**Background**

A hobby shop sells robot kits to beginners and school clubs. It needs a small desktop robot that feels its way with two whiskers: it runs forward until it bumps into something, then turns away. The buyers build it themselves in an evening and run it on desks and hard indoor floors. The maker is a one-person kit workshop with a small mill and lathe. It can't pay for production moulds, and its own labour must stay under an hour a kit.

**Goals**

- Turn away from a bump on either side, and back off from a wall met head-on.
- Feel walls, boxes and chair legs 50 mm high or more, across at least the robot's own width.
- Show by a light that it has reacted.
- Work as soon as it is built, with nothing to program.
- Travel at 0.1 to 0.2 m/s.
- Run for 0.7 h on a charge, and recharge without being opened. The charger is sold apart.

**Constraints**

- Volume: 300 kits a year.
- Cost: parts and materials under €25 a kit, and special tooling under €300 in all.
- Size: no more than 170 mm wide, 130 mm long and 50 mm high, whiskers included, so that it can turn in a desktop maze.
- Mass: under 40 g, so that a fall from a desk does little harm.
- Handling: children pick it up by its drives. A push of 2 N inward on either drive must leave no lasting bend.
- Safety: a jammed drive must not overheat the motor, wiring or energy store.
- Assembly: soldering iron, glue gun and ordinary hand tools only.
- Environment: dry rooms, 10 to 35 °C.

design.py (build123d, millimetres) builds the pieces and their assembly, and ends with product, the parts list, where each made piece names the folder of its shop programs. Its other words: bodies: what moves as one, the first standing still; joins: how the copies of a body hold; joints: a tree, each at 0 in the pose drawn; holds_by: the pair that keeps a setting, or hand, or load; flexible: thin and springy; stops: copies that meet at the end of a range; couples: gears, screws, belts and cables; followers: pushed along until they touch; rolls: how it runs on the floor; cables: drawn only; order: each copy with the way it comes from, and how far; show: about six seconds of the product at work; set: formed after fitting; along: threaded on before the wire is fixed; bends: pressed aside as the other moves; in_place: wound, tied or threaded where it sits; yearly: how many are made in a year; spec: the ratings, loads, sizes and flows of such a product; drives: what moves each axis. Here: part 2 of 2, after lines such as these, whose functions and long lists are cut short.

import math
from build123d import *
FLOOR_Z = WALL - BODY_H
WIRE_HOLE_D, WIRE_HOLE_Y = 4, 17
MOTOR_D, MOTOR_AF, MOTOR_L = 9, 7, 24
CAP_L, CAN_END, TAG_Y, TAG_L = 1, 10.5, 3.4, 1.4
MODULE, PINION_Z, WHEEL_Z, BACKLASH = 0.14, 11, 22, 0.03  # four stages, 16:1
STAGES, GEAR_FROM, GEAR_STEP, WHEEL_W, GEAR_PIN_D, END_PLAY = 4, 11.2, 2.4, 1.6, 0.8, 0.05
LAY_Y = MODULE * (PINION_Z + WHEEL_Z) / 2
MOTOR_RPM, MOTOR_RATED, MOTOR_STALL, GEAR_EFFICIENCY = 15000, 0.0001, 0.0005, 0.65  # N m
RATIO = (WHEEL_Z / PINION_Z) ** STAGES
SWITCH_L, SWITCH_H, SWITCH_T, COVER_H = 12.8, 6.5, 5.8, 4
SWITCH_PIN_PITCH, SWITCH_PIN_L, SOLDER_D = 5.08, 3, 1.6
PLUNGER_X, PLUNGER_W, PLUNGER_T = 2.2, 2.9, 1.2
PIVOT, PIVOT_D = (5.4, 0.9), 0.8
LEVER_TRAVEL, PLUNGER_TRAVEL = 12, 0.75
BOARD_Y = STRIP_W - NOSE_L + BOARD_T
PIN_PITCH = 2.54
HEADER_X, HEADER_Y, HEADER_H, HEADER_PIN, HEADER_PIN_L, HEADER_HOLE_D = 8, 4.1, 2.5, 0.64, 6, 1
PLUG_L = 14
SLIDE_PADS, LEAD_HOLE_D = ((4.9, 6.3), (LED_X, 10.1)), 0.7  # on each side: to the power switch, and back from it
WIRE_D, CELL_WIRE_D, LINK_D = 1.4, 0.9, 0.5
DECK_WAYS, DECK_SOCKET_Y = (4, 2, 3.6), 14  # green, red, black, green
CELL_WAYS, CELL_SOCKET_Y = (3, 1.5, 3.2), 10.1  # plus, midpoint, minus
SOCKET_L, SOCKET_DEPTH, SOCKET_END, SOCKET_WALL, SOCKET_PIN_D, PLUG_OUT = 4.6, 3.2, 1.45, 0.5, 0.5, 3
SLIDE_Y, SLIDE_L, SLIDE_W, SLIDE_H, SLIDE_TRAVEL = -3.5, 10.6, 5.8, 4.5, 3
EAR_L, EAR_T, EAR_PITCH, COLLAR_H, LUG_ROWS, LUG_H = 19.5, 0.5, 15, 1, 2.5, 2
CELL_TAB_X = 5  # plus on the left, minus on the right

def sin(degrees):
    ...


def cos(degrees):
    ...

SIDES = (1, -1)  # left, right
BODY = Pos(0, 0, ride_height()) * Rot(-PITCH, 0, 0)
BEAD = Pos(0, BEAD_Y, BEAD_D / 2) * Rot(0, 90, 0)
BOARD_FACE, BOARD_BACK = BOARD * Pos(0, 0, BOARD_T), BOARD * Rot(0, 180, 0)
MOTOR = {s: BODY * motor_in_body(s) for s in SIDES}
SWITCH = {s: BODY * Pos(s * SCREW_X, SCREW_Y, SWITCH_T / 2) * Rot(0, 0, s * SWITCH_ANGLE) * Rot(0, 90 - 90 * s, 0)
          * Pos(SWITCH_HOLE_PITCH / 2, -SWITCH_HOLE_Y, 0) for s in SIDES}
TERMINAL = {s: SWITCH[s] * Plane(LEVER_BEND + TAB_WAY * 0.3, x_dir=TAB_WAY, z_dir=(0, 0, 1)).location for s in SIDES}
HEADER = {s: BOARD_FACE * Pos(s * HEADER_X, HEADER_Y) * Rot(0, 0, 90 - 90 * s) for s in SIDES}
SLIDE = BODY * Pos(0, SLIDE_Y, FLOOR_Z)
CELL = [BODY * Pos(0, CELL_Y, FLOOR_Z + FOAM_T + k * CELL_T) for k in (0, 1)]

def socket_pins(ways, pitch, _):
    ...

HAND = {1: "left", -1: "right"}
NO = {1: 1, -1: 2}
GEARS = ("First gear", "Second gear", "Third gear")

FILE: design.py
CHIPS = ("Rail fuse", "Motor fuse", "LED resistor")


def spot(place, *at):
    return list((place * Pos(*at)).position) if at else list(place.position)


def way(place, *along):
    return list((place * Pos(*along)).position - place.position)


def copies(names, side):
    return [f"{name}-{NO[side]}" for name in names]


def pair(name, side):
    return [f"{name}-{2 * NO[side] - 1}", f"{name}-{2 * NO[side]}"]


def train(side):
    """Body and copy of each shaft of a gear motor, from the output back to the rotor."""
    gears = [(f"{HAND[side]} {name.lower()}", f"{name}-{NO[side]}") for name in reversed(GEARS)]
    return [(f"{HAND[side]} drive", f"Output shaft-{NO[side]}"), *gears, (f"{HAND[side]} rotor", f"Motor rotor-{NO[side]}")]


def motor_parts(side):
    return [*copies(["Motor can", "Motor cap", "Rotor bush", "Gear case", "Output bush"], side), *pair("Motor brush", side),
            *pair("Motor magnet", side), *(copy for _, copy in train(side))]


def switch_parts(side):
    return copies(["Switch cover", "Switch base", "Common pin", "Open pin", "Closed pin", "Contact leaf", "Switch plunger", "Switch lever"], side)


def whisker_copy(side):
    return f"{HAND[side].title()} whisker-1"


def tape_copy(side):
    return f"{HAND[side].title()} motor tape-1"


def lead(d, finish, *points):
    """A wire through points in the body's frame."""
    points = [Vector(spot(BODY, *p)) for p in points]
    legs = [(after - before).normalized() for before, after in zip(points, points[1:])]
    heads = [(come + go).normalized() for come, go in zip([legs[0], *legs], [*legs, legs[-1]])]
    return {"d": d, "finish": finish, "through": [["body", list(p), list(h)] for p, h in zip(points, heads)]}


def in_body(place, *at):
    return tuple(spot(BODY.inverse() * place, *at))


def on_side(side, points):
    return [(side * x, y, z) for x, y, z in points]


def pin_tip(side, k):
    """k: 1 the common pin, 0 the open one, -1 the closed one."""
    return in_body(SWITCH[side], k * SWITCH_PIN_PITCH, SWITCH_H + SWITCH_PIN_L, 0)


def switch_lead(finish, side, k, over_deck):
    """From a switch pin down the deck's hole, and round a loop over the cells to the deck plug: 50 mm of slack, to lay the deck aside."""
    outer, end = k == 1, BOARD_Y + SOCKET_L + PLUG_OUT
    pin, level = socket_pins(*DECK_WAYS)[0 if outer else 1], FLOOR_Z + DECK_SOCKET_Y
    y, r, z = WIRE_HOLE_Y + (0.75 if outer else -0.75), 3.9, -4.4 if outer else -6.2
    loop = [(0.75, 30, z), *[(0.75 + r * (1 - cos(a)), 32 + r * sin(a), z) for a in (0, 45, 90, 135, 180)], (0.7 + 2 * r, 30, z)]
    back = [(7.6, 22, level - 0.8), (5, WIRE_HOLE_Y, level)] if outer else [(7, 23, z + 0.2), (2.8, WIRE_HOLE_Y - 1.5, level - 1.2)]
    down = [(0.75, y, 0.2), (0.75, y + 0.1, -1), (0.75, y + 1.4, 0.75 * z), (0.75, y + 4.5, z), (0.75, y + 7, z)]
    return lead(WIRE_D, finish, pin_tip(side, k), *on_side(side, [*over_deck, *down, *loop, *back, (pin, end + 1.5, level), (pin, end, level), (pin, end - 1.9, level)]))


def motor_lead(side, hand, route):
    """From the plug round under the strap to a tag on the motor's cap; hand is 1 for the upper lead and the front tag."""
    x, y, z = in_body(HEADER[1], 0, hand * PIN_PITCH / 2, HEADER_H + PLUG_L)
    loop = [(x, y + 2, z), (x, y, z), (x + 2.4, y - 2.3, z + 0.1)]
    return lead(WIRE_D, "white plastic", *on_side(side, [*loop, *route, in_body(MOTOR[1], 0, -hand * TAG_Y, 0.3 - TAG_L)]))


def slide_lead(finish, side, k, route):
    """From a pad of the board, in a loop in the nose, to the power switch. The red pole is the rear row of lugs, the black the front one."""
    x, y, z = in_body(BOARD_FACE, side * SLIDE_PADS[k][0], SLIDE_PADS[k][1], 0)
    lug = in_body(SLIDE, k * SLIDE_TRAVEL, side * LUG_ROWS / 2, SLIDE_H + LUG_H - 0.2)
    return lead(CELL_WIRE_D, finish, (x, y, z), (x, y - 1, z), *route, lug)


def cell_lead(finish, k, side, lane, rise, cell):
    """From the cell plug round a loop over the cells, and down to a tab on that side."""
    x, y, z = socket_pins(*CELL_WAYS)[k], BOARD_Y + SOCKET_L + PLUG_OUT, FLOOR_Z + CELL_SOCKET_Y
    r, (tab, head, low) = (lane - side * x) / 2, in_body(CELL[cell], side * CELL_TAB_X, 0, 0.8)
    loop = [(x + side * r * (1 - cos(a)), y + 1 + r * sin(a), z + rise * min(a / 45, 1)) for a in (0, 45, 90, 135, 180)]
    across, drop = side * lane - tab, z + rise - low
    down = [(tab + across * (1 + cos(a)) / 2, head - 1 - math.hypot(across, drop) / 2 * sin(a), low + drop * (1 + cos(a)) / 2) for a in (0, 45, 90, 135, 180)]
    return lead(CELL_WIRE_D, finish, (x, y - 1.9, z), *loop, *down, (tab, head, low))


GREEN, RED, BLUE, BLACK = "#0f6f58 plastic", "#d0281c plastic", "#24408e plastic", "black plastic"
UPPER_ROUTE = [(13, -14.5, -11.1), (13.1, -7, -10.2), (13.3, -0.5, -9.6), (15.2, 2.3, -8.4), (17.8, 1.8, -5.9), (20.6, -1, -5.7), (21.6, -4, -6.6)]
LOWER_ROUTE = [(13.4, -14.5, -14.3), (16.2, -9.5, -14.8), (17.2, -4, -14.4), (16.6, 0.5, -13), (16.8, 3.6, -10), (18.4, 4, -6.9), (20.2, 2.6, -6.6)]
MOTOR_NAME = "flat-sided 9 x 7 gear motor 3.7 V 0.4 W with 16:1 gearbox"
# 0.3 N at the plunger is 1 N mm on the lever: both whiskers trip on a wall with 0.07 N, half of what the sleeves push with.
SWITCH_NAME = "subminiature changeover lever switch KW10 1 A, light action: trips at 5 deg with 0.3 N at the plunger"
CELL_NAME = "lithium polymer cell 401830 3.7 V 160 mAh 10 C with protection"
SLIDE_NAME = "two-pole panel slide switch 2 A, M2 ears at 15 mm, 7 mm knob"
LED_NAME = "red LED 3 mm 20 mA"
PVC = {"material": "PVC", "finish": "#f0efe8 plastic"}
HOT_MELT = {"material": "EVA resin", "finish": "#d9dcd6 plastic"}
AHEAD, ABOVE = way(BODY, 0, -1, 0), way(BODY, 0, 0, 1)
BEHIND, BELOW = way(BODY, 0, 1, 0), way(BODY, 0, 0, -1)

product = {
    "name": "PVCBOT 7M whisker bump robot",
    "yearly": 300,
    "pieces": {
        "Channel": {"folder": "channel", **PVC},
        "Deck": {"folder": "deck", **PVC},
        "Motor strap": {"folder": "motor_strap", **PVC},
        "Leg tie": {"folder": "leg_tie", **PVC},
        "Tail wire": {"folder": "tail_wire", "material": "stainless steel 304", "finish": "stainless steel"},
        "Bead": {"folder": "bead", "material": "acetal (POM)", "finish": "#58aed2 plastic"},
        "Drive sleeve": {"folder": "drive_sleeve", "material": "silicone", "finish": "#d6d29c plastic"},
        "Left whisker": {"folder": "left_whisker", "material": "stainless spring steel 301", "finish": "stainless steel"},
        "Right whisker": {"folder": "right_whisker", "material": "stainless spring steel 301", "finish": "stainless steel"},
        "Circuit board": {"folder": "circuit_board", "material": "FR4", "finish": "#5e5c22 plastic"},
        "Motor can": {"bought": MOTOR_NAME, "material": "steel", "finish": "nickel", "grams": 0.65},
        "Motor cap": {"bought": MOTOR_NAME, "material": "PA6", "finish": "black plastic", "grams": 0.14},
        "Motor brush": {"bought": MOTOR_NAME, "material": "phosphor bronze", "finish": "tin", "grams": 0.015},
        "Motor magnet": {"bought": MOTOR_NAME, "material": "ferrite", "finish": "dark grey paint", "grams": 0.2},
        "Rotor bush": {"bought": MOTOR_NAME, "material": "sintered bronze", "finish": "bronze", "grams": 0.04},
        "Motor rotor": {"bought": MOTOR_NAME, "material": "steel", "finish": "copper", "grams": 0.72},
        **{name: {"bought": MOTOR_NAME, "material": "brass", "finish": "brass", "grams": 0.12} for name in GEARS},
        "Gear case": {"bought": MOTOR_NAME, "material": "zinc", "finish": "zinc", "grams": 1.45},
        "Output bush": {"bought": MOTOR_NAME, "material": "sintered bronze", "finish": "bronze", "grams": 0.07},
        "Output shaft": {"bought": MOTOR_NAME, "material": "steel", "finish": "steel", "grams": 0.32},
        "Left motor tape": {"bought": "adhesive tape 12 mm wide", "material": "paper", "finish": "#a9b0a0 plastic", "grams": 0.07},
        "Right motor tape": {"bought": "adhesive tape 12 mm wide", "material": "paper", "finish": "#a9b0a0 plastic", "grams": 0.07},
        "Switch cover": {"bought": SWITCH_NAME, "material": "PA6-GF30", "finish": "black plastic", "grams": 0.2},
        "Switch base": {"bought": SWITCH_NAME, "material": "PA6-GF30", "finish": "#b9bba2 plastic", "grams": 0.19},
        "Common pin": {"bought": SWITCH_NAME, "material": "brass", "finish": "silver", "grams": 0.05},
        "Open pin": {"bought": SWITCH_NAME, "material": "brass", "finish": "silver", "grams": 0.05},
        "Closed pin": {"bought": SWITCH_NAME, "material": "brass", "finish": "silver", "grams": 0.05},
        "Contact leaf": {"bought": SWITCH_NAME, "material": "stainless spring steel 301", "finish": "silver", "grams": 0.02, "flexible": True},
        "Switch plunger": {"bought": SWITCH_NAME, "material": "acetal (POM)", "finish": "#c0281e plastic", "grams": 0.02},
        "Switch lever": {"bought": SWITCH_NAME, "material": "stainless steel 304", "finish": "stainless steel", "grams": 0.13},
        "Switch screw": {"bought": "cross-recess pan head screw JIS B 1111 M2x10", "material": "steel", "finish": "nickel", "grams": 0.3,
                         "threads": [{"male": True, "d": 2, "pitch": 0.4, "from": [0, 0, 0], "to": [0, 0, -10]}]},
        "Switch nut": {"bought": "ISO10511 M2"},
        "Spade terminal": {"bought": "female spade crimp terminal for a 4.0 x 0.3 mm tab", "material": "brass", "finish": "tin", "grams": 0.4,
                           "set": True},  # its open barrel is crimped shut once the whisker lies in it
        "LED": {"bought": LED_NAME, "material": "epoxy", "finish": "#d42414 plastic", "grams": 0.06},
        "LED leg": {"bought": LED_NAME, "material": "steel", "finish": "tin", "grams": 0.03},
        "Rail fuse": {"bought": "resettable chip fuse 1206, holds 0.35 A", "material": "FR4", "finish": "#2f6b3a plastic", "grams": 0.01},
        "Motor fuse": {"bought": "resettable chip fuse 1206, holds 0.125 A, trips by 0.29 A", "material": "FR4", "finish": "#2f6b3a plastic", "grams": 0.01},
        "LED resistor": {"bought": "chip resistor 1206, 150 ohm", "material": "epoxy", "finish": "black plastic", "grams": 0.01},
        "Motor header": {"bought": "two-way keyed shrouded header 2.54 mm, 3 A", "material": "PBT-GF30", "finish": "black plastic", "grams": 0.17},
        "Motor plug": {"bought": "two-way keyed crimp plug 2.54 mm, 3 A", "material": "PA6", "finish": "black plastic", "grams": 0.3},
        "Pin cover": {"bought": "hot melt, a dab from the gun", **HOT_MELT, "grams": 0.03},
        "Tail bed": {"bought": "hot melt, a run from the gun", **HOT_MELT, "grams": 0.15},
        "Power switch": {"bought": SLIDE_NAME, "material": "steel", "finish": "blackened steel", "grams": 0.9,
                         "threads": [{"male": False, "d": 2, "pitch": 0.4, "from": [s * EAR_PITCH / 2, 0, 0], "to": [s * EAR_PITCH / 2, 0, COLLAR_H]} for s in SIDES]},
        "Power knob": {"bought": SLIDE_NAME, "material": "acetal (POM)", "finish": "black plastic", "grams": 0.18},
        "Slide screw": {"bought": "ISO7045 M2x3"},
        "Charge socket": {"bought": "three-way keyed side-entry socket JST S3B-PH-K, 2 A", "material": "PA6", "finish": "white plastic", "grams": 0.2},
        "Deck socket": {"bought": "four-way keyed board socket 2 mm, 2 A", "material": "PA6", "finish": "white plastic", "grams": 0.14},
        "Deck plug": {"bought": "four-way keyed plug 2 mm, 2 A", "material": "PA6", "finish": "white plastic", "grams": 0.15},
        "Cell socket": {"bought": "three-way keyed board socket 1.5 mm, 2 A", "material": "PA6", "finish": "white plastic", "grams": 0.1},
        "Cell plug": {"bought": "three-way keyed plug 1.5 mm, 2 A", "material": "PA6", "finish": "white plastic", "grams": 0.08},
        "Cell pad": {"bought": "stretch-release double-sided foam tape 1.5 mm with pull tab", "material": "foam", "finish": "#c4c8c6 plastic", "grams": 0.1},
        "Cell pouch": {"bought": CELL_NAME, "material": "aluminium foil pouch", "finish": "aluminium", "grams": 3.6},
        "Cell protection": {"bought": CELL_NAME, "material": "FR4", "finish": "#9a7a1c plastic", "grams": 0.2},
    },
    "bodies": {
        "body": ["Channel-1"],
        **{name: [copy] for s in SIDES for name, copy in train(s)[1:]},
        **{f"{HAND[s]} drive": copies(["Output shaft", "Drive sleeve"], s) for s in SIDES},
        **{f"{HAND[s]} whisker": [*copies(["Switch lever", "Spade terminal"], s), whisker_copy(s)] for s in SIDES},
        **{f"{HAND[s]} plunger": copies(["Switch plunger"], s) for s in SIDES},
        "bead": ["Bead-1"],
        "knob": ["Power knob-1"],
    },
    "joins": [
        ["Deck-1", "Channel-1", "snap"],
        # Solvent cement
        ["Motor strap-1", "Channel-1", "glue"],
        ["Leg tie-1", "Channel-1", "glue"],
        ["Leg tie-1", "Motor strap-1", "glue"],
        # Hot melt; the board's slot and the walls' steps take the push of its plugs
        ["Tail wire-1", "Channel-1", "glue"],
        ["Tail bed-1", "Channel-1", "glue"],
        ["Circuit board-1", "Channel-1", "glue"],
        ["Pin cover-1", "Circuit board-1", "glue"],
        # Adhesive tape
        ["Cell pad-1", "Channel-1", "glue"],
        ["Cell pouch-1", "Cell pad-1", "glue"],
        ["Cell pouch-2", "Cell pouch-1", "glue"],
        *[[f"Cell protection-{k}", f"Cell pouch-{k}", "glue"] for k in (1, 2)],
        *[join for s in SIDES for join in (
            [f"Motor can-{NO[s]}", "Motor strap-1", "glue"],
            [tape_copy(s), f"Gear case-{NO[s]}", "glue"],
            [tape_copy(s), "Leg tie-1", "glue"])],
        # Plugs hold by their spring contacts and pull off by hand
        *[[f"{name} plug-1", f"{name} socket-1", "press"] for name in ("Cell", "Deck")],
        *[[*copies(["Motor plug", "Motor header"], s), "press"] for s in SIDES],

        *[[*copies(["Drive sleeve", "Output shaft"], s), "press"] for s in SIDES],
        # A whisker is crimped, then soft-soldered along shank and hook; the terminal's rolls are then squeezed down on the lever with pliers
        *[[f"Spade terminal-{NO[s]}", whisker_copy(s), how] for s in SIDES for how in ("crimp", "solder")],
        *[[*copies(["Spade terminal", "Switch lever"], s), "crimp"] for s in SIDES],
        *[[f"{name} socket-1", "Circuit board-1", "solder"] for name in ("Cell", "Deck", "Charge")],
        *[[copy, "Circuit board-1", "solder"] for s in SIDES for copy in (f"Motor header-{NO[s]}", *pair("LED leg", s), *copies(CHIPS, s))],
    ],
    "joints": [
        *[{"name": name, "type": "hinge", "on": "body", "moves": name, "at": spot(MOTOR[s], 0, LAY_Y * (k % 2), MOTOR_L - (k > 0) * (3 + k * GEAR_STEP)), "axis": way(MOTOR[s], 0, 0, s)}
          for s in SIDES for k, (name, _) in enumerate(train(s))],
        *[{"name": f"{HAND[s]} whisker", "type": "hinge", "on": "body", "moves": f"{HAND[s]} whisker", "at": spot(SWITCH[s], *PIVOT, 0),
           "axis": way(SWITCH[s], 0, 0, -1), "range": [0, LEVER_TRAVEL]} for s in SIDES],
        *[{"name": f"{HAND[s]} plunger", "type": "slide", "on": "body", "moves": f"{HAND[s]} plunger", "at": spot(SWITCH[s], PLUNGER_X, 0.4, 0),
           "axis": way(SWITCH[s], 0, 1, 0), "range": [0, PLUNGER_TRAVEL]} for s in SIDES],
        {"name": "bead", "type": "hinge", "on": "body", "moves": "bead", "at": spot(BEAD), "axis": [1, 0, 0]},
        {"name": "power", "type": "slide", "on": "body", "moves": "knob", "at": spot(SLIDE, 0, 0, 2), "axis": [-1, 0, 0],
         "range": [0, SLIDE_TRAVEL], "holds_by": ["Power knob-1", "Power switch-1"]},  # by the detent inside the switch
    ],
    "stops": [
        *[{"joint": f"{HAND[s]} whisker", "at": at, "between": copies(["Switch lever", "Switch cover"], s)} for s in SIDES for at in (0, LEVER_TRAVEL)],
        *[{"joint": "power", "at": at, "between": ["Power knob-1", "Power switch-1"]} for at in (0, SLIDE_TRAVEL)],
    ],
    "couples": [{"follows": fast[0], "drive": slow[0], "ratio": -WHEEL_Z / PINION_Z, "between": [fast[1], slow[1]]}
                for s in SIDES for slow, fast in zip(train(s), train(s)[1:])],
    "followers": [{"joint": f"{HAND[s]} plunger", "between": copies(["Switch plunger", "Switch lever"], s), "toward": -1} for s in SIDES],
    "bends": [copies(["Contact leaf", "Switch plunger"], s) for s in SIDES],
    "drives": [{"joint": f"{HAND[s]} drive", "by": copies(["Motor can", "Motor rotor"], s), "rated": MOTOR_RATED * RATIO * GEAR_EFFICIENCY,
                "peak": MOTOR_STALL * RATIO * GEAR_EFFICIENCY, "speed": MOTOR_RPM / RATIO * 6, "brake": False} for s in SIDES],
    "rolls": {"along": [0, -1, 0], "wheels": [["left drive", "Drive sleeve-1"], ["right drive", "Drive sleeve-2"], ["bead", "Bead-1"]]},
    # Supply: two protected 3.7 V cells in series. Their midpoint is the return of both motors.
    #   +3.7 V, lower cell: cell plug, 0.35 A resettable fuse, red pole of the power switch, deck plug, red wire, both closed pins: forward.
    #   -3.7 V, upper cell: cell plug, a second such fuse, black pole, deck plug, black wire, both open pins: backward.
    #   A rail gives 0.22 A running, 0.7 A at the start, and up to 1.2 A for some 20 ms when a bump reverses both running motors.
    #   Power switch, plugs and leads bear 2 A and a cell 1.6 A; a lever switch bears 1 A and sees 0.6 A.
    # Each lever switch is sensor and driver of the motor on its side: common pin, green wire, deck plug, the motor's own resettable fuse,
    #   motor plug, white leads. That fuse holds 0.125 A and trips by 0.29 A. Its own 1.5 ohms or more
    #   hold a jam at 3.7 V to 0.28 A, so it may not trip: each motor still needs a thermal cut-out.
    #   A blocked robot spins its sleeves and doesn't stall.
    # Both motors are wired alike to their keyed plugs. The right header is turned round, so they turn opposite ways.
    # Each LED lies across its motor through 150 ohms and lights in reverse. The power switch is the stop; it breaks both rails.
    # The charge socket has plus, midpoint and minus, behind the rail fuses and ahead of the power switch: a balance charger, sold apart,
    #   plugs in under the belly. The cell plug is pulled only to change the cells, with the deck off.
    "cables": [
        *[switch_lead(GREEN, s, 1, [(8.5, 16.6, 3.1), (4.4, 17.9, 3.5), (1.7, 17.9, 2.5)]) for s in SIDES],
        switch_lead(RED, 1, -1, [(3.3, 12, 3.7), (2.5, 14.9, 3.8), (1.2, 16, 2.3)]),
        switch_lead(BLACK, -1, 0, [(5.2, 14, 2.8), (2.2, 15.5, 2.4)]),
        lead(LINK_D, "tin", pin_tip(1, -1), (0, 9.8, SWITCH_T / 2), pin_tip(-1, -1)),
        lead(LINK_D, "tin", pin_tip(1, 0), (3.4, 12.5, 1.9), (0, 12.6, 1.8), (-3.4, 12.5, 1.9), pin_tip(-1, 0)),
        *[motor_lead(s, hand, route) for s in SIDES for hand, route in ((1, UPPER_ROUTE), (-1, LOWER_ROUTE))],
        slide_lead(RED, 1, 0, [(4, -2.2, -9.8), (2, -3, -9.6)]),
        slide_lead(RED, 1, 1, [(3.2, -2.8, -7), (1.6, -5.8, -7.8), (2.4, -8.6, -10), (4.4, -7.4, -11.4), (4.7, -4.2, -10.9)]),
        slide_lead(BLACK, -1, 0, [(-4.7, -3.6, -10.8), (-4, -7.4, -11), (-1.6, -9, -11), (0.2, -7.4, -10.8)]),
        slide_lead(BLACK, -1, 1, [(-3.4, -2.2, -7), (-0.8, -3.4, -7.4), (1.6, -4.2, -8.8)]),
        cell_lead(RED, 0, 1, 8.2, 0, 0),
        cell_lead(BLUE, 1, 1, 6.4, 1, 1),
        cell_lead(BLACK, 2, -1, 8.2, 0, 1),
        lead(CELL_WIRE_D, BLUE, in_body(CELL[0], -CELL_TAB_X, 0, 0.8), in_body(CELL[0], -3.5, -1.6, 1.3), in_body(CELL[0], -0.5, -1.9, 2.8),
             in_body(CELL[1], 2.5, -1.6, 0.3), in_body(CELL[1], CELL_TAB_X - 1, 0, 0.8)),  # joins the two cells at the midpoint
    ],
    "order": [
        {"put": ["Channel-1"]},
        {"put": ["Leg tie-1"], "from": BELOW, "travel": 20},
        # The fork's ends are sprung 2.6 apart each, and slide into the bead's bore from both sides
        {"group": "tail", "steps": [{"put": ["Tail wire-1"]}, {"put": ["Bead-1"], "along": "Tail wire-1"}]},
        {"put": ["@tail"], "from": BEHIND, "travel": 40},
        {"put": ["Tail bed-1"], "in_place": "poured"},
        {"put": ["Power switch-1", "Power knob-1"], "from": ABOVE, "travel": 25},
        {"put": ["Slide screw-1", "Slide screw-2"], "from": BELOW, "travel": 8},
        {"group": "board", "steps": [
            {"put": ["Circuit board-1"]},
            {"put": [copy for s in SIDES for copy in copies(CHIPS, s)], "from": AHEAD, "travel": 10},
            {"put": ["Charge socket-1", "Cell socket-1", "Deck socket-1"], "from": BEHIND, "travel": 10},
            {"put": ["Motor header-1", "Motor header-2"], "from": AHEAD, "travel": 10},
            *[{"put": [f"LED-{NO[s]}", *pair("LED leg", s)], "from": AHEAD, "travel": 15} for s in SIDES]]},
        # The board drops into its slot, and stays there under the strap. Its four short leads are soldered to the power switch while the nose is still open.
        {"put": ["@board"], "from": ABOVE, "travel": 20},
        {"put": ["Motor strap-1"], "path": [way(BODY, 0, -2, 0), way(BODY, 0, 0, 35)]},
        {"put": ["Pin cover-1"], "from": AHEAD, "travel": 10},
        {"group": "cells", "steps": [
            {"put": ["Cell pad-1"]},
            *[{"put": [f"Cell pouch-{k}", f"Cell protection-{k}"], "from": ABOVE, "travel": 10} for k in (1, 2)]]},
        {"put": ["@cells"], "from": ABOVE, "travel": 20},
        {"put": ["Cell plug-1"], "path": [way(BODY, 0, SOCKET_DEPTH + 0.1, 0), way(BODY, 0, 0, 12)]},
        {"group": "deck", "steps": [
            {"put": ["Deck-1"]},
            *[{"put": switch_parts(s), "from": ABOVE, "travel": 10} for s in SIDES],
            {"put": ["Switch screw-1", "Switch screw-2"], "from": ABOVE, "travel": 12},
            {"put": ["Switch nut-1", "Switch nut-2"], "from": BELOW, "travel": 8}]},
        # The wires and the two links are soldered to the switches' pins aside. The deck lies by the body while its plug goes in.
        {"put": ["Deck plug-1"], "from": BEHIND, "travel": 10},
        {"put": ["@deck"], "from": ABOVE, "travel": 15},
        *[step for s in SIDES for step in (
            {"group": f"{HAND[s]} motor", "steps": [{"put": motor_parts(s)}, {"put": copies(["Drive sleeve"], s), "from": way(MOTOR[s], 0, 0, 1), "travel": 8}]},
            {"put": [f"@{HAND[s]} motor"], "from": way(MOTOR[s], -1, 0, 0), "travel": 15},
            {"put": [tape_copy(s)], "in_place": "wound"},
            {"put": copies(["Motor plug"], s), "from": AHEAD, "travel": 18})],
        *[step for s in SIDES for step in (
            {"group": f"{HAND[s]} feeler", "steps": [{"put": copies(["Spade terminal"], s)}, {"put": [whisker_copy(s)], "from": way(TERMINAL[s], 0, 1, 0), "travel": 5}]},
            {"put": [f"@{HAND[s]} feeler"], "from": way(TERMINAL[s], 1, 0, 0), "travel": 8})],
    ],
    "show": [
        {"move": {"roll": 55}, "seconds": 1.3},
        {"move": {"left whisker": LEVER_TRAVEL}, "light": True, "seconds": 0.4},
        {"move": {"left whisker": 0, "right whisker": LEVER_TRAVEL}, "seconds": 0.6},
        {"move": {"left whisker": LEVER_TRAVEL}, "seconds": 0.4},
        {"move": {"roll": 35}, "seconds": 0.7},
        {"move": {"roll": 20, "left whisker": 0, "right whisker": 0}, "seconds": 0.6},
        {"move": {"roll": 75}, "light": False, "seconds": 1.5},
        {"move": {"power": SLIDE_TRAVEL}, "seconds": 0.5},
    ],
    "spec": {"grams": 31, "volts": 3.7, "run_hours": 0.7},
}
